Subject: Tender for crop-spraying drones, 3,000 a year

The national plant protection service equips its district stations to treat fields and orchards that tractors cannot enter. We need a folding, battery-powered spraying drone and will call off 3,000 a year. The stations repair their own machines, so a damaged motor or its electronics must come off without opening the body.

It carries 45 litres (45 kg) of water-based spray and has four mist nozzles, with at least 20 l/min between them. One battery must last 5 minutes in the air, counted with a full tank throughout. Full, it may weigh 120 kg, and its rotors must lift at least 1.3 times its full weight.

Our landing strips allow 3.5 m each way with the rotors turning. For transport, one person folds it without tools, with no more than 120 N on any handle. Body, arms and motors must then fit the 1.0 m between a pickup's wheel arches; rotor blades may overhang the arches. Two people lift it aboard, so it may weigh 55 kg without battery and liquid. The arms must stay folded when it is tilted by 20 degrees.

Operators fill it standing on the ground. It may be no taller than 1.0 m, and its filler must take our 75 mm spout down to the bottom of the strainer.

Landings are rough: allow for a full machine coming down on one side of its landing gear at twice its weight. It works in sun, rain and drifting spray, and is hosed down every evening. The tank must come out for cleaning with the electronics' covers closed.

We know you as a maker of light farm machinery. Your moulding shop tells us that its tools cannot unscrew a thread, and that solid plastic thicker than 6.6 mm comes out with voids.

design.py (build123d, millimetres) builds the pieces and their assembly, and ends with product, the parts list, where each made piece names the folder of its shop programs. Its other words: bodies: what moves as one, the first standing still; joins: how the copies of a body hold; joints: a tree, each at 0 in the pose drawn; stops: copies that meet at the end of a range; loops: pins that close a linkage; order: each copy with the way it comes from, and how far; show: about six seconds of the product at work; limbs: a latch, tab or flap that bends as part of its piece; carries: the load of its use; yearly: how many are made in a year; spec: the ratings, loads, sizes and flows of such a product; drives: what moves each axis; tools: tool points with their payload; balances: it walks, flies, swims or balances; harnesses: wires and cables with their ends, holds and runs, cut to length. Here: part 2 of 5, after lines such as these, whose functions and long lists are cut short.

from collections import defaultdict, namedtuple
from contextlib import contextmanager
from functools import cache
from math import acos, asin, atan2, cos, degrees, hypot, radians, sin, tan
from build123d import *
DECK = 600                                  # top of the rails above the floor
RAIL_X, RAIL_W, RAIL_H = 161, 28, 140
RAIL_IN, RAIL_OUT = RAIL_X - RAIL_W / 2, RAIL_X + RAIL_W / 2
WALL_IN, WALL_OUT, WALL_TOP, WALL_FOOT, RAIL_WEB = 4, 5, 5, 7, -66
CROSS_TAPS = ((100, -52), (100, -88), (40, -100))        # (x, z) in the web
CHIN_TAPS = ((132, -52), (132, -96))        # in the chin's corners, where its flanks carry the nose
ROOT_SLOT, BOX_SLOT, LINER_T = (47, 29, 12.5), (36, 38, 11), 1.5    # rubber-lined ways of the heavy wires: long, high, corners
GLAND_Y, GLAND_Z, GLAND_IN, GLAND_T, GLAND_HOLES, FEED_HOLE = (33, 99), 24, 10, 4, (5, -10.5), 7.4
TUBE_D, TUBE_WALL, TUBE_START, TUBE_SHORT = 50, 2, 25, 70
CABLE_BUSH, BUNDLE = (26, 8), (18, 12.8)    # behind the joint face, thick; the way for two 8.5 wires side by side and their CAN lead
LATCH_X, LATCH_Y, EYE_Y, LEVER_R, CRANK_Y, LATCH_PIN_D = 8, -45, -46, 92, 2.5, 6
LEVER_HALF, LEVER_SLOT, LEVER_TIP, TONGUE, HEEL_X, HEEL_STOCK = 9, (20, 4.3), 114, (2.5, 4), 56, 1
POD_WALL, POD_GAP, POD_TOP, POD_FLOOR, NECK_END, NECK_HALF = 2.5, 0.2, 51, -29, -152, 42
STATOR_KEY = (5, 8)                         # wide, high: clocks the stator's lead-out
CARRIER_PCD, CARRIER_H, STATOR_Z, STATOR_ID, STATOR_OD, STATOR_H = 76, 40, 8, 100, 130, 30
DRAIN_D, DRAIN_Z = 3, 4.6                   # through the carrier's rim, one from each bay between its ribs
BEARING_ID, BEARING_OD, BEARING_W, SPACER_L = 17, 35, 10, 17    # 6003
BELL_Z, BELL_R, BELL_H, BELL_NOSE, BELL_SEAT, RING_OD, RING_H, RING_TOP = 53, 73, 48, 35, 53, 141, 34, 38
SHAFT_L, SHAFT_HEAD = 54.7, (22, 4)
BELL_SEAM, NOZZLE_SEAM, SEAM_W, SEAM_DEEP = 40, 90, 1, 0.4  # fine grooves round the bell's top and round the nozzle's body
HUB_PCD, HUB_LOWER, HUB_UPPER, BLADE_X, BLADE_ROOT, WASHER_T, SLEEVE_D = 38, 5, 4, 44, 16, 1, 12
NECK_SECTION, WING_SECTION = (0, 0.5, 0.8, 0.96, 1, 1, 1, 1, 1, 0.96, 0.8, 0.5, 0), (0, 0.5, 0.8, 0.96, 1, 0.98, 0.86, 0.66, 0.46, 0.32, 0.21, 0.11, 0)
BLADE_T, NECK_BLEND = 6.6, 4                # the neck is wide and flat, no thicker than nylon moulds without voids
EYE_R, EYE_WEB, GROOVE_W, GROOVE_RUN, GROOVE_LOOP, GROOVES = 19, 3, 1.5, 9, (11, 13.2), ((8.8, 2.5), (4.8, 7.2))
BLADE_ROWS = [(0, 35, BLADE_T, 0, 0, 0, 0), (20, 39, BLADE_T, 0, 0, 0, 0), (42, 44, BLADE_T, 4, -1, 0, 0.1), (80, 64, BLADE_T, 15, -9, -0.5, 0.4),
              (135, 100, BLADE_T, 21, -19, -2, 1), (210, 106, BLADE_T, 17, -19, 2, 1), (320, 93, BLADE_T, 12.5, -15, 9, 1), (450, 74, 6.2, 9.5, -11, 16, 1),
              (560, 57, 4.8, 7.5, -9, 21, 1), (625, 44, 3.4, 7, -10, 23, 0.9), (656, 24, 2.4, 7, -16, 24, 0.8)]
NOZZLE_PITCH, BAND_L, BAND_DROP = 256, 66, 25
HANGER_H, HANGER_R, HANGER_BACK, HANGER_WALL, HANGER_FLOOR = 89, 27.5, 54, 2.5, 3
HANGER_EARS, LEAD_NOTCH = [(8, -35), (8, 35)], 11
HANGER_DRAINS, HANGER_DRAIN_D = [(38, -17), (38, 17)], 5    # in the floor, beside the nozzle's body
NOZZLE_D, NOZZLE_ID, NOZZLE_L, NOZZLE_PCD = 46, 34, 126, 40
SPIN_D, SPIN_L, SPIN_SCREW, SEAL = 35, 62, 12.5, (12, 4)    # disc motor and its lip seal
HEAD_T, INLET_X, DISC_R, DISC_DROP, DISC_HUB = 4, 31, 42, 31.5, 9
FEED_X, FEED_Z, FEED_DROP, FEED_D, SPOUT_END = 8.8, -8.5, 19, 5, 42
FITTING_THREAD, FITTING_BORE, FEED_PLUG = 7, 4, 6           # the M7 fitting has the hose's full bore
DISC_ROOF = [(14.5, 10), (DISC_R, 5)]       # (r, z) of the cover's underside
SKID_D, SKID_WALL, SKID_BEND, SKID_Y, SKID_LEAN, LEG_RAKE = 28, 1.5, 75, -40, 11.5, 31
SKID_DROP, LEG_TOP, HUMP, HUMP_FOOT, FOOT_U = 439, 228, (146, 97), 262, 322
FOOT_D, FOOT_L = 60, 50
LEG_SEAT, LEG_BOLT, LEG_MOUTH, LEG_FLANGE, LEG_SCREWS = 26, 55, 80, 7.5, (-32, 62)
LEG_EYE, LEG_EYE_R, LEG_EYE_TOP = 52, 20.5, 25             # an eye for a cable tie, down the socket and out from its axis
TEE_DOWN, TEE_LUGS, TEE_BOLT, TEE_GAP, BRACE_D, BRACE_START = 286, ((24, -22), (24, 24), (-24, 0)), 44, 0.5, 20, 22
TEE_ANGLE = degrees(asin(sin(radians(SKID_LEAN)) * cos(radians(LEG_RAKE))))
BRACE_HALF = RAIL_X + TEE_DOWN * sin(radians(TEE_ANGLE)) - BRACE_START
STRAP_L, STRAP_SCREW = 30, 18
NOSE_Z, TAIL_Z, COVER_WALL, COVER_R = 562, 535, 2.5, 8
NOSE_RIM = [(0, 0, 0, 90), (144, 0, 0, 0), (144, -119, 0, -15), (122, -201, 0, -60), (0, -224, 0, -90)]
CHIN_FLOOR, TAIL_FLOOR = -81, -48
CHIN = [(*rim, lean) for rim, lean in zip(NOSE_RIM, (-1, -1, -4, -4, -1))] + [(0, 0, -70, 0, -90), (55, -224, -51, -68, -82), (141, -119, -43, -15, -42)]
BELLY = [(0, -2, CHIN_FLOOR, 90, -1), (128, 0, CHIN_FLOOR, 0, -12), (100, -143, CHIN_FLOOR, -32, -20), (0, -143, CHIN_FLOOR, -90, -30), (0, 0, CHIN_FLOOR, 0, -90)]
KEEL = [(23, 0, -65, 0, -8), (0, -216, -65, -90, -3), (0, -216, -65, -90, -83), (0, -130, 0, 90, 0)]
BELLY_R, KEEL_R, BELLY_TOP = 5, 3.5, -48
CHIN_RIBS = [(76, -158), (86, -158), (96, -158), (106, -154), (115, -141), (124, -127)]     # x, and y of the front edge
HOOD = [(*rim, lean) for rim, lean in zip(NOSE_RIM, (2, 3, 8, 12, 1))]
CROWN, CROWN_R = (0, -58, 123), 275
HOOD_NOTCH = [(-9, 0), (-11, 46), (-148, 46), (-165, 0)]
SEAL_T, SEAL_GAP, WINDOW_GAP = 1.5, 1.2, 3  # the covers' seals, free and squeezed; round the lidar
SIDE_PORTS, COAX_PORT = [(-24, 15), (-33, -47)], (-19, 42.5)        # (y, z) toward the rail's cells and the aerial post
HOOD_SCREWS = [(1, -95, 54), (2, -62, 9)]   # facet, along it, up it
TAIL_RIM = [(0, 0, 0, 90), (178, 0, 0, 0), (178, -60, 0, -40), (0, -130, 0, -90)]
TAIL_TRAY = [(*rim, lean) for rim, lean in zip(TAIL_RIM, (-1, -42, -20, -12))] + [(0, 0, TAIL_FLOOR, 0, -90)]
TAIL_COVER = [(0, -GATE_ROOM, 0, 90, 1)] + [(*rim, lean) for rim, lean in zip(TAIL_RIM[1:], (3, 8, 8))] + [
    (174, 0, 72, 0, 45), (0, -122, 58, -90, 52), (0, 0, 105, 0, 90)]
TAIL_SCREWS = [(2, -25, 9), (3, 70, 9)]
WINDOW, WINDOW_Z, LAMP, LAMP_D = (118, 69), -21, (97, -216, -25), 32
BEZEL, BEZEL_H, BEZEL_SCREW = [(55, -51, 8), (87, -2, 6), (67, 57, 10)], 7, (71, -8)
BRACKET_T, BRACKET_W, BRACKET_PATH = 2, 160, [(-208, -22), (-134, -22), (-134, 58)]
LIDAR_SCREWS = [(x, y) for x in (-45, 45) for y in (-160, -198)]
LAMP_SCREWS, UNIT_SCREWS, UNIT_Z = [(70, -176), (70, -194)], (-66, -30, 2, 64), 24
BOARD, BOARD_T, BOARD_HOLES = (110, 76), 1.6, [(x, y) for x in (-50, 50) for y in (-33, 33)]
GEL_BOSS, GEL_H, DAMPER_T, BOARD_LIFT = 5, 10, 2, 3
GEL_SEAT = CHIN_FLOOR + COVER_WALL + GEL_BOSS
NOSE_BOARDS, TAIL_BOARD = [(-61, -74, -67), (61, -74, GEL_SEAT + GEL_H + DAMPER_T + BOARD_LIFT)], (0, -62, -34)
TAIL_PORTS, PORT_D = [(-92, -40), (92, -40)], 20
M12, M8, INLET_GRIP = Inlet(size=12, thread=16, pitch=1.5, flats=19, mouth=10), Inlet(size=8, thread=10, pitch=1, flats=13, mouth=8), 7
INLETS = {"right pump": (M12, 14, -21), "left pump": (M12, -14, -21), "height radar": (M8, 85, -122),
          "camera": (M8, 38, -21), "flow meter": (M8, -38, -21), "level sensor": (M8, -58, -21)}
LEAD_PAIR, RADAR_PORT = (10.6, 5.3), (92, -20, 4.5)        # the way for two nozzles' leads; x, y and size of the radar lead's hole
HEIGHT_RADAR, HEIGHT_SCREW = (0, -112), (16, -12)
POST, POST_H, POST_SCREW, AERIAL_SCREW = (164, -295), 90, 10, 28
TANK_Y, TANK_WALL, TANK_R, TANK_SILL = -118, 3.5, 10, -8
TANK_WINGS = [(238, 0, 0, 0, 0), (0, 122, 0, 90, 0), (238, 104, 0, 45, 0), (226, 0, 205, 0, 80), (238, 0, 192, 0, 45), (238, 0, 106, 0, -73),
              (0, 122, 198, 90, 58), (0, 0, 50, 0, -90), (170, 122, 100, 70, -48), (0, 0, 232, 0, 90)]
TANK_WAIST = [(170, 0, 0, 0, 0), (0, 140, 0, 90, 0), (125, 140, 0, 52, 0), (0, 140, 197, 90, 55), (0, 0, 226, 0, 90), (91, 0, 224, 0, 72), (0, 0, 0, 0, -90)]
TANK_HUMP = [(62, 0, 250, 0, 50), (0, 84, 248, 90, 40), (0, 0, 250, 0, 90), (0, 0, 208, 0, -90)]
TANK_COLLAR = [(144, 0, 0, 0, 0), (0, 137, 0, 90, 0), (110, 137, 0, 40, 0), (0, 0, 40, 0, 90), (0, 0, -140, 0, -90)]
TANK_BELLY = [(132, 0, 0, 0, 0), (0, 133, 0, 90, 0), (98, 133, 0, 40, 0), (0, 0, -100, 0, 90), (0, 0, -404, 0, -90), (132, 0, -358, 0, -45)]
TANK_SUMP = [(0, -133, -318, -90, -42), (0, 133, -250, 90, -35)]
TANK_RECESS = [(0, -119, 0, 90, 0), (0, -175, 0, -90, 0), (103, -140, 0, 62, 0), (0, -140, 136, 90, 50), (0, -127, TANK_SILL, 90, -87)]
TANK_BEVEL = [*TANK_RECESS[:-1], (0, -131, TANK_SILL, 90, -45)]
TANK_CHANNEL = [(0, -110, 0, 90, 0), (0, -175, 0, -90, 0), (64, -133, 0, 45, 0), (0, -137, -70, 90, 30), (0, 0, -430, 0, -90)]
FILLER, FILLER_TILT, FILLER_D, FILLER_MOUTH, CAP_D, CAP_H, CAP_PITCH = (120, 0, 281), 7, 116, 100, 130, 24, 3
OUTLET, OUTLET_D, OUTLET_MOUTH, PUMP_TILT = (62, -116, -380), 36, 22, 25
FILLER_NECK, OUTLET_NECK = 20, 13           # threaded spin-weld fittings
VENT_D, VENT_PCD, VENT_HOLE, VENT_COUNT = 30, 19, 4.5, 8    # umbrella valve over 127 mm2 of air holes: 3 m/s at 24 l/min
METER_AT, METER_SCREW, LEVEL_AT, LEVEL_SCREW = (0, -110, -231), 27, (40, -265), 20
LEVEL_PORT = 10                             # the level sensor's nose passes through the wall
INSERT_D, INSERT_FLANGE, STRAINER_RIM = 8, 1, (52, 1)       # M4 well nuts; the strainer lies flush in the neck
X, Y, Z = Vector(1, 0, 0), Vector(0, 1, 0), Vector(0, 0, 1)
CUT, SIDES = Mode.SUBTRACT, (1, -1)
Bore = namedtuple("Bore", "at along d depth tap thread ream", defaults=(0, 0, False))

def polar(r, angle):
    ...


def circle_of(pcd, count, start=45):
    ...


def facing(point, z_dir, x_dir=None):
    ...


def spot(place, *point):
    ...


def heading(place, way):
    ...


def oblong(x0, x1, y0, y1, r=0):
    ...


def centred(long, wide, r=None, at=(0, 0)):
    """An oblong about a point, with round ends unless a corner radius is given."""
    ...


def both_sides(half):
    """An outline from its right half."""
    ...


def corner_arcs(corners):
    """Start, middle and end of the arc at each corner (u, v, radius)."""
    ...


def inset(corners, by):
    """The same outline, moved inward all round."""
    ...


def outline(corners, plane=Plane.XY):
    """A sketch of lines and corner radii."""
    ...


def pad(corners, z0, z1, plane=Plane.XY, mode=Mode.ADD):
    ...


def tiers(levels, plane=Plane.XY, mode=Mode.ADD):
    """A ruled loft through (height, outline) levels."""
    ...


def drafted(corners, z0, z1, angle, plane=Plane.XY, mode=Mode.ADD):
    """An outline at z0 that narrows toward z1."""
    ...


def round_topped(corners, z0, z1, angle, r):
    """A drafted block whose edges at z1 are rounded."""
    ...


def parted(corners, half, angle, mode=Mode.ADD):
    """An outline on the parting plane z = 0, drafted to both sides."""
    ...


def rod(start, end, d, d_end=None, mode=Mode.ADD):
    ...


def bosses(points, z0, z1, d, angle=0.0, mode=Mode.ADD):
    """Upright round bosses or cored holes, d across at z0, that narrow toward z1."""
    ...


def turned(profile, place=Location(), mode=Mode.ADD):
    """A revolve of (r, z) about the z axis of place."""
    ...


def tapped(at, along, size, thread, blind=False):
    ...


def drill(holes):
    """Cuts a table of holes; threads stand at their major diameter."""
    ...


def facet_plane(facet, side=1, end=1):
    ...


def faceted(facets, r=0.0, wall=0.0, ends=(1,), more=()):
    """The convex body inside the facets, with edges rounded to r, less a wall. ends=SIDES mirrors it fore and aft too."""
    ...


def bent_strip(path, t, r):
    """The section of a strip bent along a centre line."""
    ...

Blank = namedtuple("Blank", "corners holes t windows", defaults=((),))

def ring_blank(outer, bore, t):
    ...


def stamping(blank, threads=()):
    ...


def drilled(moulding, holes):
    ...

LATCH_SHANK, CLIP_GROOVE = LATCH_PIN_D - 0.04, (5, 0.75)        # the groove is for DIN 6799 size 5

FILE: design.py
CARRIER_HOLES = ([tapped((x, y, 0), Z, 6, 13) for x, y in circle_of(CARRIER_PCD, 4)]
                 + [Bore((x, y, DRAIN_Z), -Vector(x, y).normalized(), DRAIN_D, 8) for x, y in circle_of(STATOR_ID + 6, 4, 30)])
BEARING_STACK = 2 * BEARING_W + SPACER_L


def carrier_casting():
    """The fillets of hub and rim are drawn as bevels"""
    r, seat = BEARING_OD / 2, STATOR_ID / 2
    with BuildPart() as carrier:
        turned([(r - 0.3, -1), (seat + 3.2, -1), (seat + 3, STATOR_Z + 0.5), (seat + 0.9, STATOR_Z + 0.5), (seat + 0.4, STATOR_Z + STATOR_H), (seat - 2.4, STATOR_Z + STATOR_H),
                (seat - 3.4, 4), (seat - 4.4, 3), (r + 5.2, 3), (r + 4.2, 4), (r + 3.1, CARRIER_H - 0.5), (r + 2.6, CARRIER_H),
                (r - 2.6, CARRIER_H), (r - 2.4, BEARING_STACK - 0.5), (r - 1.3, BEARING_STACK - 0.5)])
        bosses(circle_of(CARRIER_PCD, 4), 2, 13, 12, 3)
        bosses(circle_of(CARRIER_PCD, 4), -1, 13, 4.4, 2, CUT)
        for angle in (0, 90, 180, 270):
            drafted(oblong(r + 2, seat - 1.5, -1.6, 1.6), 2, 20, 2, Plane(Rot(0, 0, angle)))
        drafted(oblong(-STATOR_KEY[0] / 2, STATOR_KEY[0] / 2, seat - 5, seat + 2), STATOR_Z + STATOR_H - STATOR_KEY[1], CARRIER_H, -3, mode=CUT)
    return carrier.part


def make_stator_carrier():
    with BuildPart() as carrier:
        add(carrier_casting())
        split(bisect_by=Plane.XY, keep=Keep.TOP)
        turned([(0, 0), (BEARING_OD / 2 + 0.5, 0), (BEARING_OD / 2, 0.5), (BEARING_OD / 2, BEARING_STACK), (0, BEARING_STACK)], mode=CUT)
        turned(oblong(STATOR_ID / 2, 60, STATOR_Z, 40), mode=CUT)
        drill(CARRIER_HOLES)
    return carrier.part


BELL_HOLES = [tapped((x, y, BELL_SEAT), -Z, 6, 13) for x, y in circle_of(HUB_PCD, 4)]
BELL_ROOF, BELL_BORE = BELL_H - 3, BEARING_ID - 0.02      # pressed on the shaft, and clamped under its head


def bell_casting():
    """The fillets at the hub and inside the skirt are drawn as bevels"""
    with BuildPart() as bell:
        turned([(BELL_R + 0.37, -2), (BELL_R - 0.3, BELL_H - 3, 1.5), (BELL_R - 3, BELL_H, 1.5), (14.6, BELL_H), (14, BELL_H + 0.6), (13.8, BELL_SEAT + 0.5), (7.6, BELL_SEAT + 0.5), (8.2, BELL_NOSE - 0.5),
                (11, BELL_NOSE - 0.5), (11.6, BELL_ROOF - 1), (12.6, BELL_ROOF), (BELL_R - 5.4, BELL_ROOF), (BELL_R - 4.2, BELL_ROOF - 1.2), (BELL_R - 2.9, -2)])
        bosses(circle_of(HUB_PCD, 4), BELL_H - 1, BELL_SEAT + 0.5, 12.5, 3)
        bosses(circle_of(HUB_PCD, 4), BELL_H - 2, BELL_SEAT - 13, 12, 3)
        bosses(circle_of(HUB_PCD, 4), BELL_SEAT - 13, BELL_SEAT + 1, 4.4, 2, CUT)
        for k in range(6):                  # cooling windows, and fan ribs under the spokes
            plane = Plane(Rot(0, 0, 60 * k))
            drafted([(*polar(34, 14), 3), (*polar(66, 9), 4), (*polar(66, 51), 4), (*polar(34, 46), 3)], BELL_ROOF - 0.5, BELL_H + 1, -5, plane, CUT)
            drafted(oblong(27, BELL_R - 2.5, -1.5, 1.5), BELL_ROOF + 1, BELL_ROOF - 4, 4, plane)
    return bell.part


def make_rotor_bell():
    with BuildPart() as bell:
        add(bell_casting())
        split(bisect_by=Plane.XY, keep=Keep.TOP)
        split(bisect_by=Plane.XY.offset(BELL_SEAT), keep=Keep.BOTTOM)
        turned([(60, 0), (RING_OD / 2 + 0.55, 0), (RING_OD / 2 + 0.05, 0.5), (RING_OD / 2 + 0.05, RING_TOP), (60, RING_TOP)], mode=CUT)
        bosses([(0, 0)], 0, BELL_NOSE, 30, mode=CUT)
        bosses([(0, 0)], 0, BELL_SEAT, BELL_BORE, mode=CUT)
        turned(oblong(BELL_R - 0.2 - SEAM_DEEP, BELL_R + 1, BELL_SEAM, BELL_SEAM + SEAM_W), mode=CUT)
        drill(BELL_HOLES)
    return bell.part


SHAFT_HOLE = tapped((0, 0, -SHAFT_L), Z, 6, 16, True)


def make_rotor_shaft():
    r, (head, high) = BEARING_ID / 2, SHAFT_HEAD
    with BuildPart() as shaft:
        turned([(0, high), (head / 2 - 0.5, high), (head / 2, high - 0.5), (head / 2, 0), (r, 0), (r, -SHAFT_L + 0.6), (r - 0.6, -SHAFT_L), (0, -SHAFT_L)])
        drill([SHAFT_HOLE])
    return shaft.part


def plain_tube(outer, bore, length):
    with BuildPart() as tube:
        with BuildSketch():
            Circle(outer / 2)
            Circle(bore / 2, mode=CUT)
        extrude(amount=length)
    return tube.part


SPACER, SLEEVE = (BEARING_OD - 0.2, 30, SPACER_L), (SLEEVE_D, 8.2, BLADE_ROOT + 2 * WASHER_T - 0.1)
SHAFT_SPACER = (22, BEARING_ID + 0.1, SPACER_L)
RETAINER, BLADE_WASHER = ring_blank(22, 6.4, 3), ring_blank(36, SLEEVE_D + 0.2, WASHER_T)
HUB_OUTLINE = [(0, -31, 30), (BLADE_X + 18, -14.5, 17.5), (BLADE_X + 18, 14.5, 17.5), (0, 31, 30), (-BLADE_X - 18, 14.5, 17.5), (-BLADE_X - 18, -14.5, 17.5)]
HUB_PIVOTS = [(s * BLADE_X, 0, 8.2) for s in SIDES]
LOWER_PLATE = Blank(HUB_OUTLINE, [*HUB_PIVOTS, (0, 0, SHAFT_HEAD[0] + 0.2), *[(x, y, 6.6) for x, y in circle_of(HUB_PCD, 4)]], HUB_LOWER)
UPPER_PLATE = Blank(HUB_OUTLINE, [*HUB_PIVOTS, *[(x, y, 11) for x, y in circle_of(HUB_PCD, 4)]], HUB_UPPER)


def make_bearing_spacer():
    return plain_tube(*SPACER)


def make_shaft_spacer():
    return plain_tube(*SHAFT_SPACER)


def make_blade_sleeve():
    return plain_tube(*SLEEVE)


def make_shaft_retainer():
    return stamping(RETAINER)


def make_blade_washer():
    return stamping(BLADE_WASHER)


def make_lower_hub_plate():
    return stamping(LOWER_PLATE)


def make_upper_hub_plate():
    return stamping(UPPER_PLATE)


def camber_point(row, u, hand):
    """On the blade's mean line: u runs from -1 at the trailing edge to 1 at the leading edge."""
    x, chord, _, pitch, y, z, blend = row
    run, rise = polar(chord / 2 * u, pitch)
    return Vector(x, hand * (y + run), z + rise + 0.04 * blend * chord * (1 - u * u))


def airfoil(row, hand):
    thick, blend = row[2], row[6]
    upper = [thick / 2 * (neck + blend * (wing - neck)) for neck, wing in zip(NECK_SECTION, WING_SECTION)]
    heights = upper + [-height for height in upper[-2:0:-1]]
    points = [camber_point(row, cos(radians(15 * k)), hand) + Z * heights[k] for k in range(-6, 18)]
    return Face(Wire([Edge.make_spline(points, periodic=True, parameters=list(range(25)))]))


BLADE_EYE = [Bore((0, 0, BLADE_ROOT / 2), -Z, SLEEVE_D + 0.06, BLADE_ROOT, ream=True)]


def blade_moulding(hand):
    """The neck blends into the eye, whose ribs run unbroken round the sleeve and out along the pull."""
    half, end = BLADE_ROOT / 2, EYE_R + GROOVE_RUN + 4
    inner, outer = GROOVE_LOOP
    eye = [(EYE_R - 0.1, BLADE_T / 2 - 0.15, 0), (EYE_R - NECK_BLEND, BLADE_T / 2 + 0.15, NECK_BLEND), (EYE_R - NECK_BLEND - 0.1, half, 0), (0, half, 0)]
    with BuildPart() as grooves:
        loop = [(end, outer), (-outer, outer, outer), (-outer, -outer, outer), (end, -outer), (end, -inner), (-inner, -inner, inner), (-inner, inner, inner), (end, inner)]
        for plan in (loop, *[oblong(x, end, s * y - GROOVE_W / 2, s * y + GROOVE_W / 2, GROOVE_W / 2) for x, y in GROOVES for s in SIDES]):
            drafted(plan, half + 0.5, EYE_WEB / 2, 1)
        run_out = [(EYE_R + GROOVE_RUN, BLADE_T / 2 + 0.3), (EYE_R - 1, EYE_WEB / 2 - 0.1)]
        turned([(EYE_R - 1, 0), (2 * end, 0), (2 * end, half + 1), (EYE_R + GROOVE_RUN, half + 1), *run_out], Rot(0, 0, 180), CUT)
    with BuildPart() as wing:
        loft([airfoil(row, hand) for row in BLADE_ROWS])
        turned([(r, -z, radius) for r, z, radius in eye[::-1]] + [(EYE_R, 0, 0)] + eye, Rot(0, 0, 180))
        bosses([(0, 0)], -half, half, SLEEVE_D - 0.6, mode=CUT)
        for turn in (0, 180):
            add(grooves.part, rotation=(turn, 0, 0), mode=CUT)
    return wing.part


def make_ccw_blade():
    return drilled(blade_moulding(1), BLADE_EYE)


def make_cw_blade():
    return drilled(blade_moulding(-1), BLADE_EYE)


# ================================================================ mist nozzle; the valve is on +x
HANGER_PLAN = [(-HANGER_R, -HANGER_R, HANGER_R - 0.5), (HANGER_BACK, -HANGER_R, 9), (HANGER_BACK, HANGER_R, 9), (-HANGER_R, HANGER_R, HANGER_R - 0.5)]
HANGER_WINDOW = oblong(-7, 7, -76, -44, 2)
VALVE_Z = -62
VALVE_SEAT = Pos(HANGER_BACK + VALVE_Z * tan(radians(1)), 0, VALVE_Z) * Rot(0, 1, 0)
VALVE_HALF = HANGER_R - 0.8
VALVE_SCREWS = [Bore((-13.5, s * (VALVE_HALF + 3), z), -Y * s, 3.2, 3) for s in SIDES for z in (-7, 7)]
HANGER_HOLES = [Bore(spot(VALVE_SEAT, *h.at), h.along, 2.4, 10.5) for h in VALVE_SCREWS]
HANGER_NOTCH = [(-6, 1), (-5, -14, 4), (5, -14, 4), (6, 1)]      # for the disc motor's lead


def hanger_body(wall, floor):
    return round_topped(inset(HANGER_PLAN, wall), 0, floor - HANGER_H, 1, 0.7 if wall else 2)


def hanger_moulding():
    with BuildPart() as hanger:
        add(hanger_body(0, 0))
        drafted(oblong(HANGER_EARS[0][0] - 10, HANGER_EARS[0][0] + 10, -42, 42, 7), 0, -4, 2)
        add(hanger_body(HANGER_WALL, HANGER_FLOOR), mode=CUT)
        for s in SIDES:                     # ribs for the valve's screws
            x = HANGER_HOLES[0].at.X
            drafted(oblong(x - 2.7, x + 2.9, s * (VALVE_HALF - 6), s * (VALVE_HALF - 2)), VALVE_Z + 12, 1 - HANGER_H, -0.5)
        bosses(HANGER_EARS, 0, -4, 4.5, mode=CUT)
        bosses(circle_of(NOZZLE_PCD, 3, 0), -HANGER_H, HANGER_FLOOR - HANGER_H, 3.4, mode=CUT)
        bosses([(0, 0)], -HANGER_H, HANGER_FLOOR - HANGER_H, PORT_D, mode=CUT)
        bosses(HANGER_DRAINS, -HANGER_H, HANGER_FLOOR - HANGER_H, HANGER_DRAIN_D, mode=CUT)
        pad(HANGER_WINDOW, -30, -20, Plane.YZ, CUT)
        pad(HANGER_NOTCH, HANGER_BACK - 5, HANGER_BACK + 1, Plane.YZ.shift_origin(Y * LEAD_NOTCH), CUT)
    return hanger.part


def make_nozzle_hanger():
    return drilled(hanger_moulding(), HANGER_HOLES)


BODY_HOLES = ([tapped((x, y, NOZZLE_L), -Z, 3, 8, True) for x, y in circle_of(NOZZLE_PCD, 3, 0)]
              + [tapped((x, y, 0), Z, 3, 8, True) for x, y in circle_of(NOZZLE_PCD, 4)])


def make_nozzle_body():
    with BuildPart() as body:
        Cylinder(NOZZLE_D / 2, NOZZLE_L, align=(Align.CENTER, Align.CENTER, Align.MIN))
        chamfer(body.edges().filter_by(GeomType.CIRCLE), 0.5)
        bosses([(0, 0)], 0, NOZZLE_L, NOZZLE_ID, mode=CUT)
        bosses([(0, 0)], 0, SPIN_L + 2, SPIN_D + 0.1, mode=CUT)
        turned(oblong(NOZZLE_D / 2 - SEAM_DEEP, NOZZLE_D, NOZZLE_SEAM, NOZZLE_SEAM + SEAM_W), mode=CUT)
        drill(BODY_HOLES)
    return body.part


HEAD_HOLES = {"screws": [Bore((x, y, 0), -Z, 3.4, HEAD_T) for x, y in circle_of(NOZZLE_PCD, 4) + circle_of(2 * SPIN_SCREW, 2, 90)],
              "shaft": [Bore((0, 0, 0), -Z, 5.6, 9)], "inlet": [tapped((INLET_X, 0, 0), -Z, FITTING_THREAD, 5.5, True)]}
FEED_HOLES = [Bore(Vector(SPOUT_END - 0.5, 0, FEED_Z), -X, FEED_D, SPOUT_END - 0.5 - FEED_X, FEED_PLUG, 7.5), Bore((FEED_X, 0, -FEED_DROP), Z, FEED_D - 0.2, FEED_DROP + FEED_Z + 0.5)]


def head_forging():
    """The spout's nose reaches down into the eye of the disc's cover."""
    with BuildPart() as spout:
        drafted(oblong(3.6, SPOUT_END, -5.8, 5.8, 3), 0, -13.5, 3)
        bosses([(FEED_X, 0)], -13, -FEED_DROP, 8, 4)
    with BuildPart() as head:
        turned([(0, 0), (NOZZLE_D / 2 + 0.5, 0), (NOZZLE_D / 2 + 0.2, -HEAD_T), (8.8, -HEAD_T), (8.5, -7, 1), (5, -7), (4.7, -9), (0, -9)])
        add(spout.part)
    return head.part


def make_feed_head():
    with BuildPart() as head:
        add(head_forging())
        bosses([(0, 0)], 0, -SEAL[1], SEAL[0], mode=CUT)
        for holes in (*HEAD_HOLES.values(), FEED_HOLES[:1], FEED_HOLES[1:]):
            drill(holes)
        for hole in FEED_HOLES:             # the drills' points, where the passages meet
            turned([(0, 0), (hole.d / 2, 0), (0, 0.3 * hole.d)], facing(Vector(hole.at) + hole.along * hole.depth, hole.along), CUT)
    return head.part


def vane(start, width, z):
    """Plan of one swept rib of the disc."""
    spine = Edge.make_three_point_arc(*(Vector(*polar(r, start + angle), z) for r, angle in ((15.5, 0), (28, 16), (39, 37))))
    a, b = ([spine @ t + Z.cross(spine % t) * (s * width / 2) for t in (0, 0.5, 1)] for s in SIDES)
    return Face(Wire([Edge.make_three_point_arc(*a), Edge.make_line(a[2], b[2]), Edge.make_three_point_arc(*b[::-1]), Edge.make_line(b[0], a[0])]))


def make_spray_disc():
    with BuildPart() as disc:
        add([Solid.make_loft([vane(22.5 * k, 1.7, 1).wire(), vane(22.5 * k, 1.4, 11).wire()], ruled=True) for k in range(16)])
        turned([*DISC_ROOF, (DISC_R, 12), (DISC_ROOF[0][0], 12)], Rot(0, 0, 9), CUT)
        pad([polar(DISC_R - 1.5 * (k % 2), 3.75 * k) for k in range(96)], 0, 2)     # toothed rim
        bosses([(0, 0)], 1, DISC_HUB, 10.5, 2)
        for k in range(4):                  # inlet baffles
            drafted(oblong(9.4, 10.8, -4, 4, 0.5), 1, 5, 1, Plane(Rot(0, 0, 90 * k)))
        with BuildSketch():                 # the flat takes the torque
            Circle(2.52)
            with Locations((3.02, 0)):
                Rectangle(2, 6, mode=CUT)
        extrude(amount=DISC_HUB, mode=CUT)
    return disc.part


def make_disc_cover():
    (eye, high), (rim, low) = DISC_ROOF
    with BuildPart() as cover:
        turned([(eye, high), (rim, low), (rim - 0.1, low + 1.8), (eye + 2.2, high + 1.5, 2), (eye + 1.6, 16.5), (eye - 0.2, 16.5)])
    return cover.part


def strap_section(d, drop, foot, half):
    """An omega over a tube: its feet end drop below the axis."""
    r = d / 2
    return [(r, -drop, 0.5), (half, -drop, 0.5), (half, foot - drop, 1), (r + 2.5, foot - drop, 1), (r + 2.5, r + 2.5, r + 2.5), (-r - 2.5, r + 2.5, r + 2.5),
            (-r - 2.5, foot - drop, 1), (-half, foot - drop, 1), (-half, -drop, 0.5), (-r, -drop, 0.5), (-r, r, r), (r, r, r)]


BAND_SECTION, STRAP_SECTION = strap_section(TUBE_D, BAND_DROP, 6, 41), strap_section(BRACE_D, 5, 3, 24)
SADDLE_SECTION = both_sides([(41, POD_FLOOR, 0.5), (41, POD_FLOOR + 3, 0.5), (19, POD_FLOOR + 3, 1), (19, -20, 0.5), (15, -20)])
SADDLE_SECTION.insert(5, (0, -31.25, TUBE_D / 2))
BAND_HOLES = [tapped((x, y, -BAND_DROP), Z, 4, 6) for x, y in HANGER_EARS]
SADDLE_HOLES = [Bore((x, y, POD_FLOOR), Z, 4.5, 3) for x, y in HANGER_EARS]
STRAP_HOLES = [Bore((0, s * STRAP_SCREW, -2), -Z, 4.5, 3) for s in SIDES]


def cut_profile(section, length, holes):
    with BuildPart() as profile:
        pad(section, -length / 2, length / 2, Plane.YZ)
        drill(holes)
    return profile.part


def make_nozzle_band():
    return cut_profile(BAND_SECTION, BAND_L, BAND_HOLES)


def make_nozzle_saddle():
    return cut_profile(SADDLE_SECTION, BAND_L, SADDLE_HOLES)


def make_brace_strap():
    return cut_profile(STRAP_SECTION, STRAP_L, STRAP_HOLES)


# ================================================================ landing gear; x fore and aft, y up the skid's plane from the rail's foot
LEG = Vector(*polar(1, LEG_RAKE - 90))


def on_leg(down, out):
    return LEG * down + LEG.cross(Z) * out


def skid_corners():
    top = Vector(LEG_TOP, 0) + LEG * LEG_SEAT
    half = [(HUMP[0], HUMP[1] - SKID_DROP, SKID_BEND), (HUMP_FOOT, -SKID_DROP, SKID_BEND), (LEG_TOP + SKID_DROP * tan(radians(LEG_RAKE)), -SKID_DROP, SKID_BEND), (top.X, top.Y, 0)]
    return both_sides(half[::-1])


def make_skid():
    arcs = corner_arcs(skid_corners())
    bolt = Vector(LEG_TOP, 0) + LEG * LEG_BOLT
    with BuildPart() as skid:
        with BuildLine():
            for before, arc in zip(arcs, arcs[1:]):
                Line(before[2], arc[0])
                if arc is not arcs[-1]:
                    ThreePointArc(*arc)
        with BuildSketch(Plane(origin=arcs[0][0], z_dir=LEG)):
            Circle(SKID_D / 2)
            Circle(SKID_D / 2 - SKID_WALL, mode=CUT)
        sweep()
        bosses([(s * bolt.X, bolt.Y) for s in SIDES], -SKID_D, SKID_D, 5.2, mode=CUT)
    return skid.part


LEG_HOLES = {"seats": [Bore((u, -LEG_FLANGE - 2, 0), Y, 11, 2) for u in LEG_SCREWS], "screws": [Bore((u, 0, 0), -Y, 5.5, LEG_FLANGE + 2) for u in LEG_SCREWS],
             "bolt": [Bore(LEG * LEG_BOLT + Z * 19, -Z, 5.2, 38)], "tube": [Bore(LEG * LEG_MOUTH, -LEG, SKID_D + 0.2, LEG_MOUTH - LEG_SEAT)],
             "eye": [Bore(on_leg(LEG_EYE + 10, LEG_EYE_R), -LEG, 4, 20)]}


def leg_socket_forging():
    with BuildPart() as socket:
        parted([(-42, 1.5, 1), (72, 1.5, 1), (72, -LEG_FLANGE - 1, 2), (52, -LEG_FLANGE - 1, 3), (30, -16, 6), (10, -36), (-8, -26), (-21, -LEG_FLANGE - 1, 4), (-42, -LEG_FLANGE - 1, 2)], RAIL_W / 2, 3)
        parted([(20, -5), (54, -5), (47, -54), (30, -50)], 3, 3)        # gusset
        parted([(*tuple(on_leg(LEG_EYE + down, out))[:2], 2) for down, out in ((-6, 13), (6, 13), (4.5, LEG_EYE_TOP), (-4.5, LEG_EYE_TOP))], 4.5, 3)
        turned([(0, 13), (18, 14, 2), (18, LEG_MOUTH - 0.2, 1.5), (0, LEG_MOUTH + 0.8)], facing((0, 0, 0), LEG, Z.cross(LEG)))
        for s in SIDES:
            bosses([tuple(LEG * LEG_BOLT)], s * 12, s * 19, 13, 5)
    return socket.part


def make_leg_socket():
    with BuildPart() as socket:
        add(leg_socket_forging())
        split(bisect_by=Plane.XZ, keep=Keep.TOP)
        for holes in LEG_HOLES.values():
            drill(holes)
    return socket.part


BRANCH = Vector(*polar(1, TEE_ANGLE))


def tee_shell(hand):
    """Half of a clamp, lying on its open face: y runs along the leg, and the branch takes the brace."""
    axis, branch = Z * -TEE_GAP, Vector(BRANCH.X, hand * BRANCH.Y)
    lugs, cross_bolt = [(x, hand * y) for x, y in TEE_LUGS], tuple(branch * TEE_BOLT)
    with BuildPart() as shell:
        turned([(0, -30.6), (18, -30), (18, 30), (0, 30.6)], Pos(axis) * Rot(90, 0, -90))
        turned([(0, 0), (BRACE_D / 2 + 4, 0), (BRACE_D / 2 + 4, 56), (0, 56.5)], facing(axis, branch, -Z))
        split(bisect_by=Plane.XY, keep=Keep.TOP)
        for x, y in lugs:
            drafted(oblong(x / 2, 1.25 * x, y - 5.5, y + 5.5, 4), 0, 4.5, 1)
        bosses([cross_bolt], 8, 14, 10.5, 3)
        rod(axis - Y * 31, axis + Y * 31, SKID_D - 0.04, mode=CUT)
        rod(axis, axis + branch * BRACE_START, BRACE_D - 2, mode=CUT)
        rod(axis + branch * (BRACE_START - 3), axis + branch * 57, BRACE_D, mode=CUT)
        bosses([*lugs, cross_bolt], 0, 15, 4.3, mode=CUT)
    return shell.part


def make_right_tee_shell():
    return tee_shell(1)


def make_left_tee_shell():
    return tee_shell(-1)


BRACE_HOLES = [Bore((s * (BRACE_HALF + BRACE_START - TEE_BOLT), 0, BRACE_D / 2), -Z, 4.3, BRACE_D) for s in SIDES]


def make_brace():
    with BuildPart() as brace:
        with BuildSketch(Plane.YZ):
            Circle(BRACE_D / 2)
            Circle(BRACE_D / 2 - SKID_WALL, mode=CUT)
        extrude(amount=BRACE_HALF, both=True)
        drill(BRACE_HOLES)
    return brace.part


def make_foot():
    r, half = FOOT_D / 2, FOOT_L / 2
    with BuildPart() as foot:
        turned([(SKID_D / 2 - 0.2, -half), (r - 1, -half, 3), (r, 0), (r - 1, half, 3), (SKID_D / 2 - 0.2, half)])
        for s in SIDES:
            bosses(circle_of(42, 12), s * half, s * 3, 7, 1, CUT)
    return foot.part


# ================================================================ nose and tail; origin on the cross member's face at the seam, -y away from the frame
def half_body(facets, wall, keep):
    with BuildPart() as body:
        add(faceted([*facets, (0, 0, 30, 0, 90) if keep == Keep.BOTTOM else (0, 0, -30, 0, -90)], COVER_R, wall))
        split(bisect_by=Plane.XY, keep=keep)
    return body.part


@cache
def chin_body(wall):
    with BuildPart() as body:
        for facets, r in ((BELLY, BELLY_R), (KEEL, KEEL_R)):
            add(faceted([*facets, (0, 0, -30, 0, 90)], r, wall))
        split(bisect_by=Plane.XY.offset(BELLY_TOP), keep=Keep.BOTTOM)
        add(half_body(CHIN, wall, Keep.BOTTOM))
    return body.part


@cache
def tray_body(wall):
    return half_body(TAIL_TRAY, wall, Keep.BOTTOM)


@cache
def tail_body(wall):
    return half_body(TAIL_COVER, wall, Keep.TOP)


@cache
def hood_body(wall):
    """Leaning facets under a domed crown."""
    with BuildPart() as body:
        add(faceted([*HOOD, (0, 0, -30, 0, -90), (0, 0, 150, 0, 90)], wall=wall))
        with Locations(Vector(CROWN) - Z * CROWN_R):
            Sphere(CROWN_R - wall, rotation=(0, 90, 0), mode=Mode.INTERSECT)
        fillet([e for e in body.edges() if e.center().Z > -29], COVER_R - wall)
        split(bisect_by=Plane.XY, keep=Keep.TOP)
    return body.part

def cover_screws(facets, screws, d, depth):
    """Square to a cover's facets, into posts that stand up from the tray."""
    planes = [(facet_plane(facets[k], side), along, up) for k, along, up in screws for side in SIDES]
    return [Bore(p.origin + p.x_dir * along + p.y_dir * (up / p.y_dir.Z), -p.z_dir, d, depth) for p, along, up in planes]


def cover_posts(facets, screws, floor, *rooms):
    with BuildPart() as posts:
        for hole in cover_screws(facets, screws, 0, 0):
            plane = Plane(origin=(hole.at.X, hole.at.Y, 0), x_dir=(hole.along.X, hole.along.Y, 0), z_dir=Z)
            half = 2.6 if hole.at.Z > 20 else 2.9       # a tall post grows with its draft
            drafted(oblong(-6, 9, -half, half), hole.at.Z + 4, floor, -0.5, plane)
    return [solid for room in rooms for solid in (posts.part & room).solids()]


def board_bosses(centre):
    return [(centre[0] + x, centre[1] + y) for x, y in BOARD_HOLES]


def wall_screws(seam, taps):
    grips = [(x, DECK + z - seam, round(COVER_WALL + (seam - DECK - z + 5) * tan(radians(1)) + 0.1, 1)) for x, z in taps]
    return [Bore((s * x, -grip, z), Y, 4.5, grip) for x, z, grip in grips for s in SIDES]


def wall_pads(screws):
    """Flat seats on both sides of a tray's drafted back wall."""
    for x, y, z in (hole.at for hole in screws):
        rod((x, -2, z), (x, 0, z), 11)
        tiers([(z + level, oblong(x - 5, x + 5, face, -2)) for level, face in ((-5.5, y + 0.2), (-4.5, y), (4.5, y))])


CHIN_SCREWS, TRAY_SCREWS = wall_screws(NOSE_Z, CHIN_TAPS), wall_screws(TAIL_Z, CROSS_TAPS[1:])
NOSE_TIP = NOSE_RIM[-1][1]
SIDE_SEATS = [facing((s * (NOSE_RIM[1][0] + min(z, 0) * tan(radians(1))), y, z), (-s, 0, tan(radians(1)) * (z < 0)), Y) for s in SIDES for y, z in SIDE_PORTS]
CHIN_HOLES = (CHIN_SCREWS + cover_screws(HOOD, HOOD_SCREWS, 2.4, 11) + [Bore((s * BEZEL_SCREW[0], NOSE_TIP, BEZEL_SCREW[1]), Y, 2.4, 8) for s in SIDES]
              + [Bore(seat.position, heading(seat, Z), PORT_D, COVER_WALL + 1) for seat in SIDE_SEATS] + [Bore((s * NOSE_RIM[1][0], *COAX_PORT), -X * s, 3, 3) for s in SIDES]
              + [tapped((x, y, GEL_SEAT), -Z, 3, 4.5, True) for x, y in board_bosses(NOSE_BOARDS[1])]
              + [Bore(Vector(x, y, CHIN_FLOOR), Z, kind.thread - kind.pitch, INLET_GRIP, kind.thread, INLET_GRIP) for kind, x, y in INLETS.values()])
CHIN_VENTS = [oblong(s * x - 2, s * x + 2, -32, -14, 1.9) for s in SIDES for x in range(74, 115, 8)]
VENT_PATCH = (94, -23, CHIN_FLOOR + COVER_WALL)
LIDAR_FACE = oblong(-WINDOW[0] / 2, WINDOW[0] / 2, WINDOW_Z, WINDOW_Z + WINDOW[1], 4)
LIDAR_WAY = both_sides([(WINDOW[0] / 2 + WINDOW_GAP, WINDOW_Z - WINDOW_GAP), (WINDOW[0] / 2 + WINDOW_GAP + 3, 0), (WINDOW[0] / 2 + WINDOW_GAP, WINDOW_Z + WINDOW[1] + WINDOW_GAP, 6)])
LIDAR_SEAL = Blank(inset(LIDAR_WAY, -0.3), [], 3, [inset(LIDAR_FACE, 0.2)])


def rim_plan(rim):
    """A tray's outline at the seam."""
    (x, y, _, azimuth), tip = rim[-2], rim[-1][1]
    return both_sides([*[(*facet[:2], COVER_R) for facet in rim[1:-1]], (x + (y - tip) * tan(radians(azimuth)), tip, COVER_R)])


def under_seam(lift):
    """In side view, all that lies below the hood's seam, raised by lift."""
    return inset([(10, -10), (10, 0), *HOOD_NOTCH, (-240, 0), (-240, -10)], -lift)


def chin_moulding():
    rim = NOSE_RIM[2]
    bend = Vector(*rim[:2]) + Vector(*polar(50, rim[3] - 90))
    with BuildPart() as ears:               # the black flanks that rise into the hood
        for s in SIDES:
            drafted([(s * x, y) for x, y in ((rim[0] - 0.1, -COVER_R), (rim[0] - 0.1, rim[1]), (bend.X - 0.1, bend.Y), (bend.X - 2.5, bend.Y), (rim[0] - 2.4, rim[1]), (rim[0] - 2.4, -COVER_R))], 0, 50, 0.5)
        pad(under_seam(0), -150, 150, Plane.YZ, Mode.INTERSECT)
    with BuildPart() as flanks:             # the tall posts lean on them
        pad(oblong(1.2 - rim[0], rim[0] - 1.2, -115, -50), -1, 45)
    with BuildPart() as room:
        add(chin_body(COVER_WALL))
        bosses(LIDAR_SCREWS, WINDOW_Z - BRACKET_T, CHIN_FLOOR, 12.5, -1, CUT)
        for centre, top in zip(NOSE_BOARDS, (NOSE_BOARDS[0][2], GEL_SEAT)):
            bosses(board_bosses(centre), top, CHIN_FLOOR, 6.2, -1, CUT)
        for s in SIDES:
            drafted(oblong(s * BEZEL_SCREW[0] - 2.9, s * BEZEL_SCREW[0] + 2.9, NOSE_TIP, NOSE_TIP + 7), -2, CHIN_FLOOR, -0.5, mode=CUT)
        for kind, *at in INLETS.values():
            bosses([at], CHIN_FLOOR + INLET_GRIP, CHIN_FLOOR, kind.thread + 4.5, -1, CUT)
    with BuildPart() as chin:
        add(chin_body(0))
        for x, y in CHIN_RIBS:
            for s in SIDES:
                tiers([(z, oblong(s * x - half, s * x + half, y + back, y + 28)) for z, half, back in ((BELLY_TOP - 4, 1.1, 0), (CHIN_FLOOR + 4, 0.7, 5))])
        add(room.part, mode=CUT)
        add(ears.part)
        add(cover_posts(HOOD, HOOD_SCREWS, CHIN_FLOOR, chin_body(COVER_WALL / 2), hood_body(COVER_WALL), flanks.part))
        wall_pads(CHIN_SCREWS)
        pad(LIDAR_WAY, 210, 230, Plane.XZ, CUT)
        for s in SIDES:
            rod((s * LAMP[0], -195, LAMP[2]), (s * LAMP[0], -230, LAMP[2]), LAMP_D + 0.05, LAMP_D + 0.75, CUT)
        bosses(LIDAR_SCREWS, WINDOW_Z - BRACKET_T - 3, CHIN_FLOOR, 8, -1, CUT)
        bosses(LIDAR_SCREWS, WINDOW_Z, WINDOW_Z - 6, 4.5, mode=CUT)
        bosses(board_bosses(centre := NOSE_BOARDS[0]), centre[2], centre[2] - 11, 2.4, mode=CUT)
        for kind, *at in INLETS.values():
            bosses([at], CHIN_FLOOR + INLET_GRIP, CHIN_FLOOR, kind.thread - kind.pitch - 0.2, 1, CUT)
        bosses([(s * HEIGHT_SCREW[0], HEIGHT_RADAR[1] + HEIGHT_SCREW[1]) for s in SIDES], CHIN_FLOOR, CHIN_FLOOR + COVER_WALL, 3.4, mode=CUT)
        extrude([outline(vent, Plane.XY.offset(CHIN_FLOOR)) for vent in CHIN_VENTS], COVER_WALL, mode=CUT)
    return chin.part


def make_chin():
    return drilled(chin_moulding(), CHIN_HOLES)


HOOD_HOLES, TAIL_HOLES = cover_screws(HOOD, HOOD_SCREWS, 3.2, COVER_WALL), cover_screws(TAIL_COVER, TAIL_SCREWS, 3.2, COVER_WALL)


def hood_moulding():
    with BuildPart() as eaves:              # they carry the seam out over the chin's upright flanks
        drafted(inset(rim_plan(NOSE_RIM), 0.1), SEAL_GAP, 55, 0.5)
        pad(inset(HOOD_NOTCH, -SEAL_GAP - COVER_WALL), -150, 150, Plane.YZ, Mode.INTERSECT)
    with BuildPart() as hood:
        add(hood_body(0))
        add(eaves.part)
        add(hood_body(COVER_WALL), mode=CUT)
        pad(under_seam(SEAL_GAP), -150, 150, Plane.YZ, CUT)
        pad(LIDAR_WAY, 205, 230, Plane.XZ, CUT)
    return hood.part


def make_hood_seal():
    plan = rim_plan(NOSE_RIM)
    with BuildPart() as seal:
        pad(inset(plan, 0.1), 0, 50)
        pad(inset(plan, COVER_WALL), 0, 50, mode=CUT)
        pad(under_seam(SEAL_T), -150, 150, Plane.YZ, Mode.INTERSECT)
        pad(under_seam(0), -150, 150, Plane.YZ, CUT)
        pad(LIDAR_WAY, 205, 230, Plane.XZ, CUT)
    return seal.part


def make_lidar_seal():
    return stamping(LIDAR_SEAL)


def make_hood():
    return drilled(hood_moulding(), HOOD_HOLES)


def make_bezel():
    """The frame round the lidar's window; z points forward."""
    rim, wells = both_sides(BEZEL), [(s * BEZEL_SCREW[0], BEZEL_SCREW[1]) for s in SIDES]
    with BuildPart() as bezel:
        drafted(rim, 0, BEZEL_H, 25)
        add(round_topped(inset(rim, 2.2), 0, BEZEL_H - 2, 25, 1), mode=CUT)
        bosses(wells, 0, BEZEL_H - 1, 10, -1)
        bosses(wells, 2, BEZEL_H, 6.2, -1, CUT)
        bosses(wells, 0, 2, 3.2, mode=CUT)
        drafted(oblong(-WINDOW[0] / 2 - 0.4, WINDOW[0] / 2 + 0.4, WINDOW_Z - 0.4, WINDOW_Z + WINDOW[1] + 0.4, 4), BEZEL_H - 2, BEZEL_H, -15, mode=CUT)
    return bezel.part


TRAY_HOLES = TRAY_SCREWS + cover_screws(TAIL_COVER, TAIL_SCREWS, 2.4, 11)


def tray_moulding():
    with BuildPart() as tray:
        add(tray_body(0))
        add(tray_body(COVER_WALL), mode=CUT)
        add(cover_posts(TAIL_COVER, TAIL_SCREWS, TAIL_FLOOR, tray_body(COVER_WALL / 2), tail_body(COVER_WALL)))
        wall_pads(TRAY_SCREWS)
        bosses(board_bosses(TAIL_BOARD), TAIL_BOARD[2], TAIL_FLOOR + 1, 6.2, -1)
        bosses(board_bosses(TAIL_BOARD), TAIL_BOARD[2], TAIL_BOARD[2] - 11, 2.4, mode=CUT)
        bosses(TAIL_PORTS, TAIL_FLOOR, TAIL_FLOOR + COVER_WALL, PORT_D, mode=CUT)
        bosses([RADAR_PORT], TAIL_FLOOR, TAIL_FLOOR + COVER_WALL, RADAR_PORT[2], mode=CUT)
    return tray.part


def make_tail_tray():
    return drilled(tray_moulding(), TRAY_HOLES)


TAIL_WAY = [(-146, SEAL_GAP), (-149, 58, 3), (-166, 58, 3), (-169, SEAL_GAP)]       # to the right rail's end
TAIL_GLAND = Blank(inset(TAIL_WAY, -0.3), [(-158, 35, 7), (-158, 50, 3)], 4)
TAIL_SEAL = Blank(inset(rim_plan(TAIL_RIM), -0.2), [], SEAL_T, [inset(rim_plan(TAIL_RIM), 2.8)])


def make_tail_gland():
    return stamping(TAIL_GLAND)


def make_tail_seal():
    return stamping(TAIL_SEAL)


def tail_moulding():
    with BuildPart() as cover:
        add(tail_body(0))
        add(tail_body(COVER_WALL), mode=CUT)
        split(bisect_by=Plane.XY.offset(SEAL_GAP), keep=Keep.TOP)
        pad(TAIL_WAY, -1, 6, Plane.XZ, CUT)
    return cover.part


def make_tail_cover():
    return drilled(tail_moulding(), TAIL_HOLES)


DECK_HOLES = [(x, y, 4.5) for x, y in LIDAR_SCREWS] + [(s * x, y, 3.4) for x, y in LAMP_SCREWS for s in SIDES]


def make_sensor_bracket():
    with BuildPart() as bracket:
        pad(bent_strip(BRACKET_PATH, BRACKET_T, BRACKET_T), -BRACKET_W / 2, BRACKET_W / 2, Plane.YZ)
        drill([Bore((x, y, WINDOW_Z), -Z, d, BRACKET_T) for x, y, d in DECK_HOLES])
        drill([Bore((x, BRACKET_PATH[1][0] - 1, UNIT_Z), Y, 3.4, BRACKET_T) for x in UNIT_SCREWS])
    return bracket.part


POST_HOLES = [Bore((-17, 0, 5.6), X, 5, 5)]


def post_body(wall):
    levels = [(wall, oblong(-16, 9, -19, 19, 7)), (56 + wall / 2, oblong(-24, 11, -22, 22, 10)), (67 + wall / 2, oblong(-32.6, 32.6, -32.6, 32.6, 31.6)), (POST_H, oblong(-33, 33, -33, 33, 32))]
    with BuildPart() as body:
        tiers([(z, inset(plan, wall)) for z, plan in levels])
        fillet(body.edges().group_by(Axis.Z)[0], COVER_WALL / 2)
    return body.part


def post_moulding():
    lugs = [(0, s * AERIAL_SCREW) for s in SIDES]
    with BuildPart() as room:
        add(post_body(COVER_WALL))
        for x, y in lugs:
            drafted(oblong(x - 2.7, x + 2.7, 0.9 * y, 1.3 * y, 2.5), POST_H, 55, -0.5, mode=CUT)
    with BuildPart() as post:
        add(post_body(0))
        add(room.part, mode=CUT)
        bosses(lugs, POST_H, POST_H - 19, 2.5, 0.5, CUT)
        bosses([(RAIL_X - POST[0], s * POST_SCREW) for s in SIDES], 0, COVER_WALL, 4.5, mode=CUT)
    return post.part


def make_aerial_post():
    return drilled(post_moulding(), POST_HOLES)


BOARD_BLANK = Blank(oblong(-BOARD[0] / 2, BOARD[0] / 2, -BOARD[1] / 2, BOARD[1] / 2), [(x, y, 3.2) for x, y in BOARD_HOLES], BOARD_T)
DAMPER_PLATE = Blank(centred(*BOARD, 3), BOARD_BLANK.holes, DAMPER_T)


def make_damper_plate():
    return stamping(DAMPER_PLATE)


def make_flight_board():
    return stamping(BOARD_BLANK)


def make_spray_board():
    return stamping(BOARD_BLANK)


# ================================================================ power box; y down from the deck, z rearward
BOX_PLAN, BOX_H, BAR_Y, BAR_Z = oblong(-145, 145, 2, 128, 6), 48, (42, 88), (28, 15)       # plus, minus
LID_SCREWS, LID_GAP = [(s * x, y) for s in SIDES for x in (40, 120) for y in (7.5, 122.5)], 1.2
SOCKET_HALF, SOCKET_Z, SOCKET_END = 22, (20, 44), 119
SOCKET_SCREWS, SOCKET_GRIP = [(s * 14, y) for s in SIDES for y in (15, 112)], 5
POLE_WASHER, POLE_GRIP = (5.3, 11, 1.2, 1.3), 3.7            # DIN 6796 under the socket's two pole screws
BAR_T, BAR_MOUNTS, BAR_FEEDS, BAR_LUGS = 5, 32, 50, (68, 8.5)
LUG_T = 1.2                                 # a ring terminal under a screw's head
BAR_TAPS = [tapped((x, y, BAR_T), -Z, 5, BAR_T) for x, y in [(0, 0), *[(s * BAR_FEEDS, 0) for s in SIDES], *[(s * BAR_LUGS[0], e * BAR_LUGS[1]) for s in SIDES for e in SIDES]]]
BAR_HOLES = BAR_TAPS + [Bore((s * BAR_MOUNTS, 0, BAR_T), -Z, 4.5, BAR_T) for s in SIDES]
BUS_BAR = Blank(oblong(-77, 77, -16, 16, 4), [], BAR_T)
BOX_LID = Blank(BOX_PLAN, [(x, y, 3.4) for x, y in LID_SCREWS], 2)
BOX_SCREWS = [(s * x, -z) for x, z in CROSS_TAPS[:2] for s in SIDES]
BOX_GASKET = Blank(inset(BOX_PLAN, -0.3), [], 1.5, [inset(BOX_PLAN, 3)])
SOCKET_NOTCH = both_sides([(SOCKET_HALF + 3.4, SOCKET_Z[0] - 3.6), (SOCKET_HALF + 5.2, BOX_H)])
SOCKET_COLLAR = Blank(both_sides([(SOCKET_HALF + 3.8, SOCKET_Z[0] - 4), (SOCKET_HALF + 5.6, BOX_H)]), [], 4, [inset(oblong(-SOCKET_HALF, SOCKET_HALF, *SOCKET_Z), 0.2)])
GLAND_X = BOX_PLAN[1][0] - COVER_WALL - 0.4
GLAND_OUT = RAIL_IN + WALL_IN + 0.5 - GLAND_X


def box_body(wall):
    return round_topped(inset(BOX_PLAN, wall), BOX_H, wall, 1, COVER_WALL - wall / 2)


def make_power_box():
    with BuildPart() as box:
        add(box_body(0))
        add(box_body(COVER_WALL), mode=CUT)
        for y, z in zip(BAR_Y, BAR_Z):
            bosses(mounts := [(s * BAR_MOUNTS, y) for s in SIDES], z, 1, 9, -1)
            bosses(mounts, z, COVER_WALL, 3.5, 0.5, CUT)
        bosses(LID_SCREWS, BOX_H, 1, 6.4, -0.5)
        bosses(LID_SCREWS, BOX_H, BOX_H - 11, 2.5, 0.5, CUT)
        bosses(LID_SCREWS, 0, BOX_H - 14, 4.2, 0.5, CUT)
        drafted(oblong(-80, 80, sum(BAR_Y) / 2 - 1, sum(BAR_Y) / 2 + 1), 1, BAR_Z[1] + 2, 0.5)     # barrier between the poles
        bosses(SOCKET_SCREWS, SOCKET_Z[0], 1, 9, -1)
        bosses(SOCKET_SCREWS, SOCKET_Z[0], COVER_WALL, 3.5, 0.5, CUT)
        for y in GLAND_Y:
            for s in SIDES:
                pad(centred(BOX_SLOT[1], BOX_SLOT[0], BOX_SLOT[2], (y, GLAND_Z)), s * 139, s * 150, Plane.YZ, CUT)
        pad(SOCKET_NOTCH, -8, 0, Plane.XZ, CUT)
        bosses(BOX_SCREWS, 0, COVER_WALL, 4.5, mode=CUT)
    return box.part


def make_power_box_lid():
    return stamping(BOX_LID)


def make_power_box_gasket():
    return stamping(BOX_GASKET)


def make_socket_collar():
    return stamping(SOCKET_COLLAR)


def make_power_gland():
    """Lines the wires' way through the box's wall and the rail's, and closes round them. z runs outward from the box's inner face."""
    slot = centred(*BOX_SLOT)
    with BuildPart() as gland:
        tiers([(0, inset(slot, -0.3)), (GLAND_OUT, inset(slot, -0.05))])
        drafted(slot, -2, -GLAND_IN, 2)
        pad(inset(slot, -2.5), -2, 0)
        drafted(inset(slot, LINER_T), GLAND_OUT, GLAND_T - GLAND_IN, 1, mode=CUT)
        pad(centred(*BUNDLE[::-1], at=(0, GLAND_HOLES[0])), -GLAND_IN, 0, mode=CUT)
        bosses([(0, GLAND_HOLES[1])], -GLAND_IN, 0, FEED_HOLE, mode=CUT)
    return gland.part


def make_bus_bar():
    return stamping(BUS_BAR, BAR_HOLES)


# ================================================================ tank; origin in its middle, on the deck
FILLER_SEAT = Pos(*FILLER) * Rot(0, FILLER_TILT, 0)
OUTLET_SEATS = [Pos(s * OUTLET[0], *OUTLET[1:]) * Rot(90, 0, 0) for s in SIDES]
FILLER_BOSS, OUTLET_BOSSES = FILLER_SEAT * Pos(0, 0, -FILLER_NECK), [seat * Pos(0, 0, -OUTLET_NECK) for seat in OUTLET_SEATS]
METER_SEAT = Pos(*METER_AT) * Rot(90, 0, 0) * Pos(0, 0, INSERT_FLANGE)
LEVEL_SEAT = facet_plane(TANK_BELLY[0], -1, -1).location * Pos(*LEVEL_AT, INSERT_FLANGE)
INSERT_SEATS = [METER_SEAT * Pos(s * METER_SCREW, 0, -INSERT_FLANGE) for s in SIDES] + [LEVEL_SEAT * Pos(0, s * LEVEL_SCREW, -INSERT_FLANGE) for s in SIDES]
LEVEL_WALL = LEVEL_SEAT * Pos(0, 0, -INSERT_FLANGE)
TANK_HOLES = [Bore(seat.position, heading(seat, -Z), d, TANK_WALL + 1)
              for seats, d in ((OUTLET_BOSSES, OUTLET_MOUTH), (INSERT_SEATS, INSERT_D), ([LEVEL_WALL], LEVEL_PORT + 0.2)) for seat in seats]


def creases(body):
    """The sharp inside edges of a solid."""
    normals = defaultdict(list)
    for face in body.faces():
        for edge in face.edges().filter_by(lambda e: e.length > 1e-3):
            normals[edge].append(face.normal_at(edge @ 0.5))
    return [edge for edge, n in normals.items() if len(n) == 2 and n[0].get_angle(n[1]) > 1 and body.is_inside(edge @ 0.5 + (n[0] - n[1]).normalized() * 0.3)]


@cache
def tank_body(wall):
    with BuildPart() as body:
        for facets in (TANK_WAIST, TANK_WINGS, TANK_HUMP, TANK_COLLAR):
            add(faceted(facets, TANK_R, wall, SIDES))
        add(faceted(TANK_BELLY, TANK_R, wall, SIDES, TANK_SUMP))
        recess = faceted(TANK_RECESS, 0, -wall) + faceted(TANK_BEVEL, 0, -wall)
        add([recess, Rot(0, 0, 180) * recess, faceted(TANK_CHANNEL, 6, -wall)], mode=CUT)
        for seat, d, length in ((FILLER_BOSS * Rot(0, 0, 90), FILLER_D - 1, 75), *[(seat, OUTLET_D, 66) for seat in OUTLET_BOSSES]):
            turned([(0, -length), (d / 2 - wall, -length), (d / 2 - wall, -wall, 1.5), (0, -wall)], seat)
        fillet(creases(body.solid()), 3.5 + wall)
    return body.part


def make_tank():
    with BuildPart() as tank:
        add(tank_body(0))
        add(tank_body(TANK_WALL), mode=CUT)
        turned(oblong(0, FILLER_MOUTH / 2, -6, 1), FILLER_BOSS, CUT)
        drill(TANK_HOLES)
    return tank.part


CAP_SKIRT = CAP_H - 3
CAP_GASKET = ring_blank(FILLER_D + 0.6, FILLER_MOUTH, 2)


def cap_moulding():
    """z = 0 is the face that presses the gasket."""
    r, core = FILLER_D / 2, FILLER_D / 2 - 0.55 * CAP_PITCH
    with BuildPart() as cap:
        turned([(3, 0), (core - 0.2, 0), (core, -CAP_SKIRT), (CAP_D / 2, -CAP_SKIRT), (CAP_D / 2 - 0.1, 3 - CAP_SKIRT), (r + 2.6, 3 - CAP_SKIRT), (r + 2.3, 3, 3), (3, 3)])
        for k in range(18):                 # grip ribs
            drafted(oblong(r + 1.5, CAP_D / 2 - 0.6, -1.3, 1.3, 1), 2 - CAP_SKIRT, -0.5, 1, Plane(Rot(0, 0, 20 * k + 10)))
        bosses(circle_of(VENT_PCD, VENT_COUNT), 0, 3, VENT_HOLE, mode=CUT)
    return cap.part


def make_filler_cap():
    return drilled(cap_moulding(), [Bore((0, 0, -CAP_SKIRT), Z, FILLER_D, CAP_SKIRT)])     # the mould has no unscrewing core, so the thread is turned


def make_cap_gasket():
    return stamping(CAP_GASKET)


# ================================================================ standard parts
def make_screw(d, length, button=False):
    """ISO 4762, or ISO 7380 with a button head."""
    head, high = ({4: 7.6, 8: 14}[d], 0.55 * d) if button else ({3: 5.5, 4: 7, 5: 8.5, 6: 10}[d], d)
    with BuildPart() as screw:
        crown = [(head / 2, 0.25 * high), (0.26 * head, high)] if button else [(head / 2, high)]
        turned([(0, -length), (d / 2, -length), (d / 2, 0), (head / 2, 0), *crown, (0, high)])
        pad(circle_of((0.7 if button else 0.92) * d, 6), 0.45 * high, high, mode=CUT)
    return screw.part


def make_set_screw(d, length, dog=0):
    with BuildPart() as screw:
        bosses([(0, 0)], 0, -length, d)
        if dog:
            turned(oblong(dog / 2, d, -length, d / 2 - length), mode=CUT)
        pad(circle_of(0.58 * d, 6), -0.4 * d, 0, mode=CUT)
    return screw.part


def make_tapping_screw(d, length):
    with BuildPart() as screw:
        turned([(0, -length), (d / 2, -length), (d / 2, 0), (0.95 * d, 0), (0.95 * d, 0.48 * d), (0.62 * d, 0.83 * d), (0, 0.83 * d)])
        with BuildSketch(Plane.XY.offset(0.4 * d)):
            Rectangle(d, 0.2 * d)
            Rectangle(0.2 * d, d)
        extrude(amount=d, mode=CUT)
    return screw.part


def make_nut(d, flats, hexagon, high):
    with BuildPart() as nut:
        with BuildSketch():
            RegularPolygon(flats / 2, 6, major_radius=False)
        extrude(amount=hexagon)
        if high > hexagon:
            rod(Z * hexagon, Z * high, 0.9 * flats)
        bosses([(0, 0)], 0, high, d, mode=CUT)
    return nut.part


def make_dowel():
    with BuildPart() as dowel:
        bosses([(0, 0)], 0, 2 * LEVER_HALF, LATCH_PIN_D)
        chamfer(dowel.edges().filter_by(GeomType.CIRCLE), 0.6)
    return dowel.part


def make_e_clip():
    with BuildPart() as clip:
        add(plain_tube(11, CLIP_GROOVE[0], 0.7))
        pad(oblong(0, 6, -2.05, 2.05), 0, 1, mode=CUT)
    return clip.part


def make_o_ring(bore, cord):
    with BuildPart() as ring:
        Torus((bore + cord) / 2, cord / 2)
    return ring.part
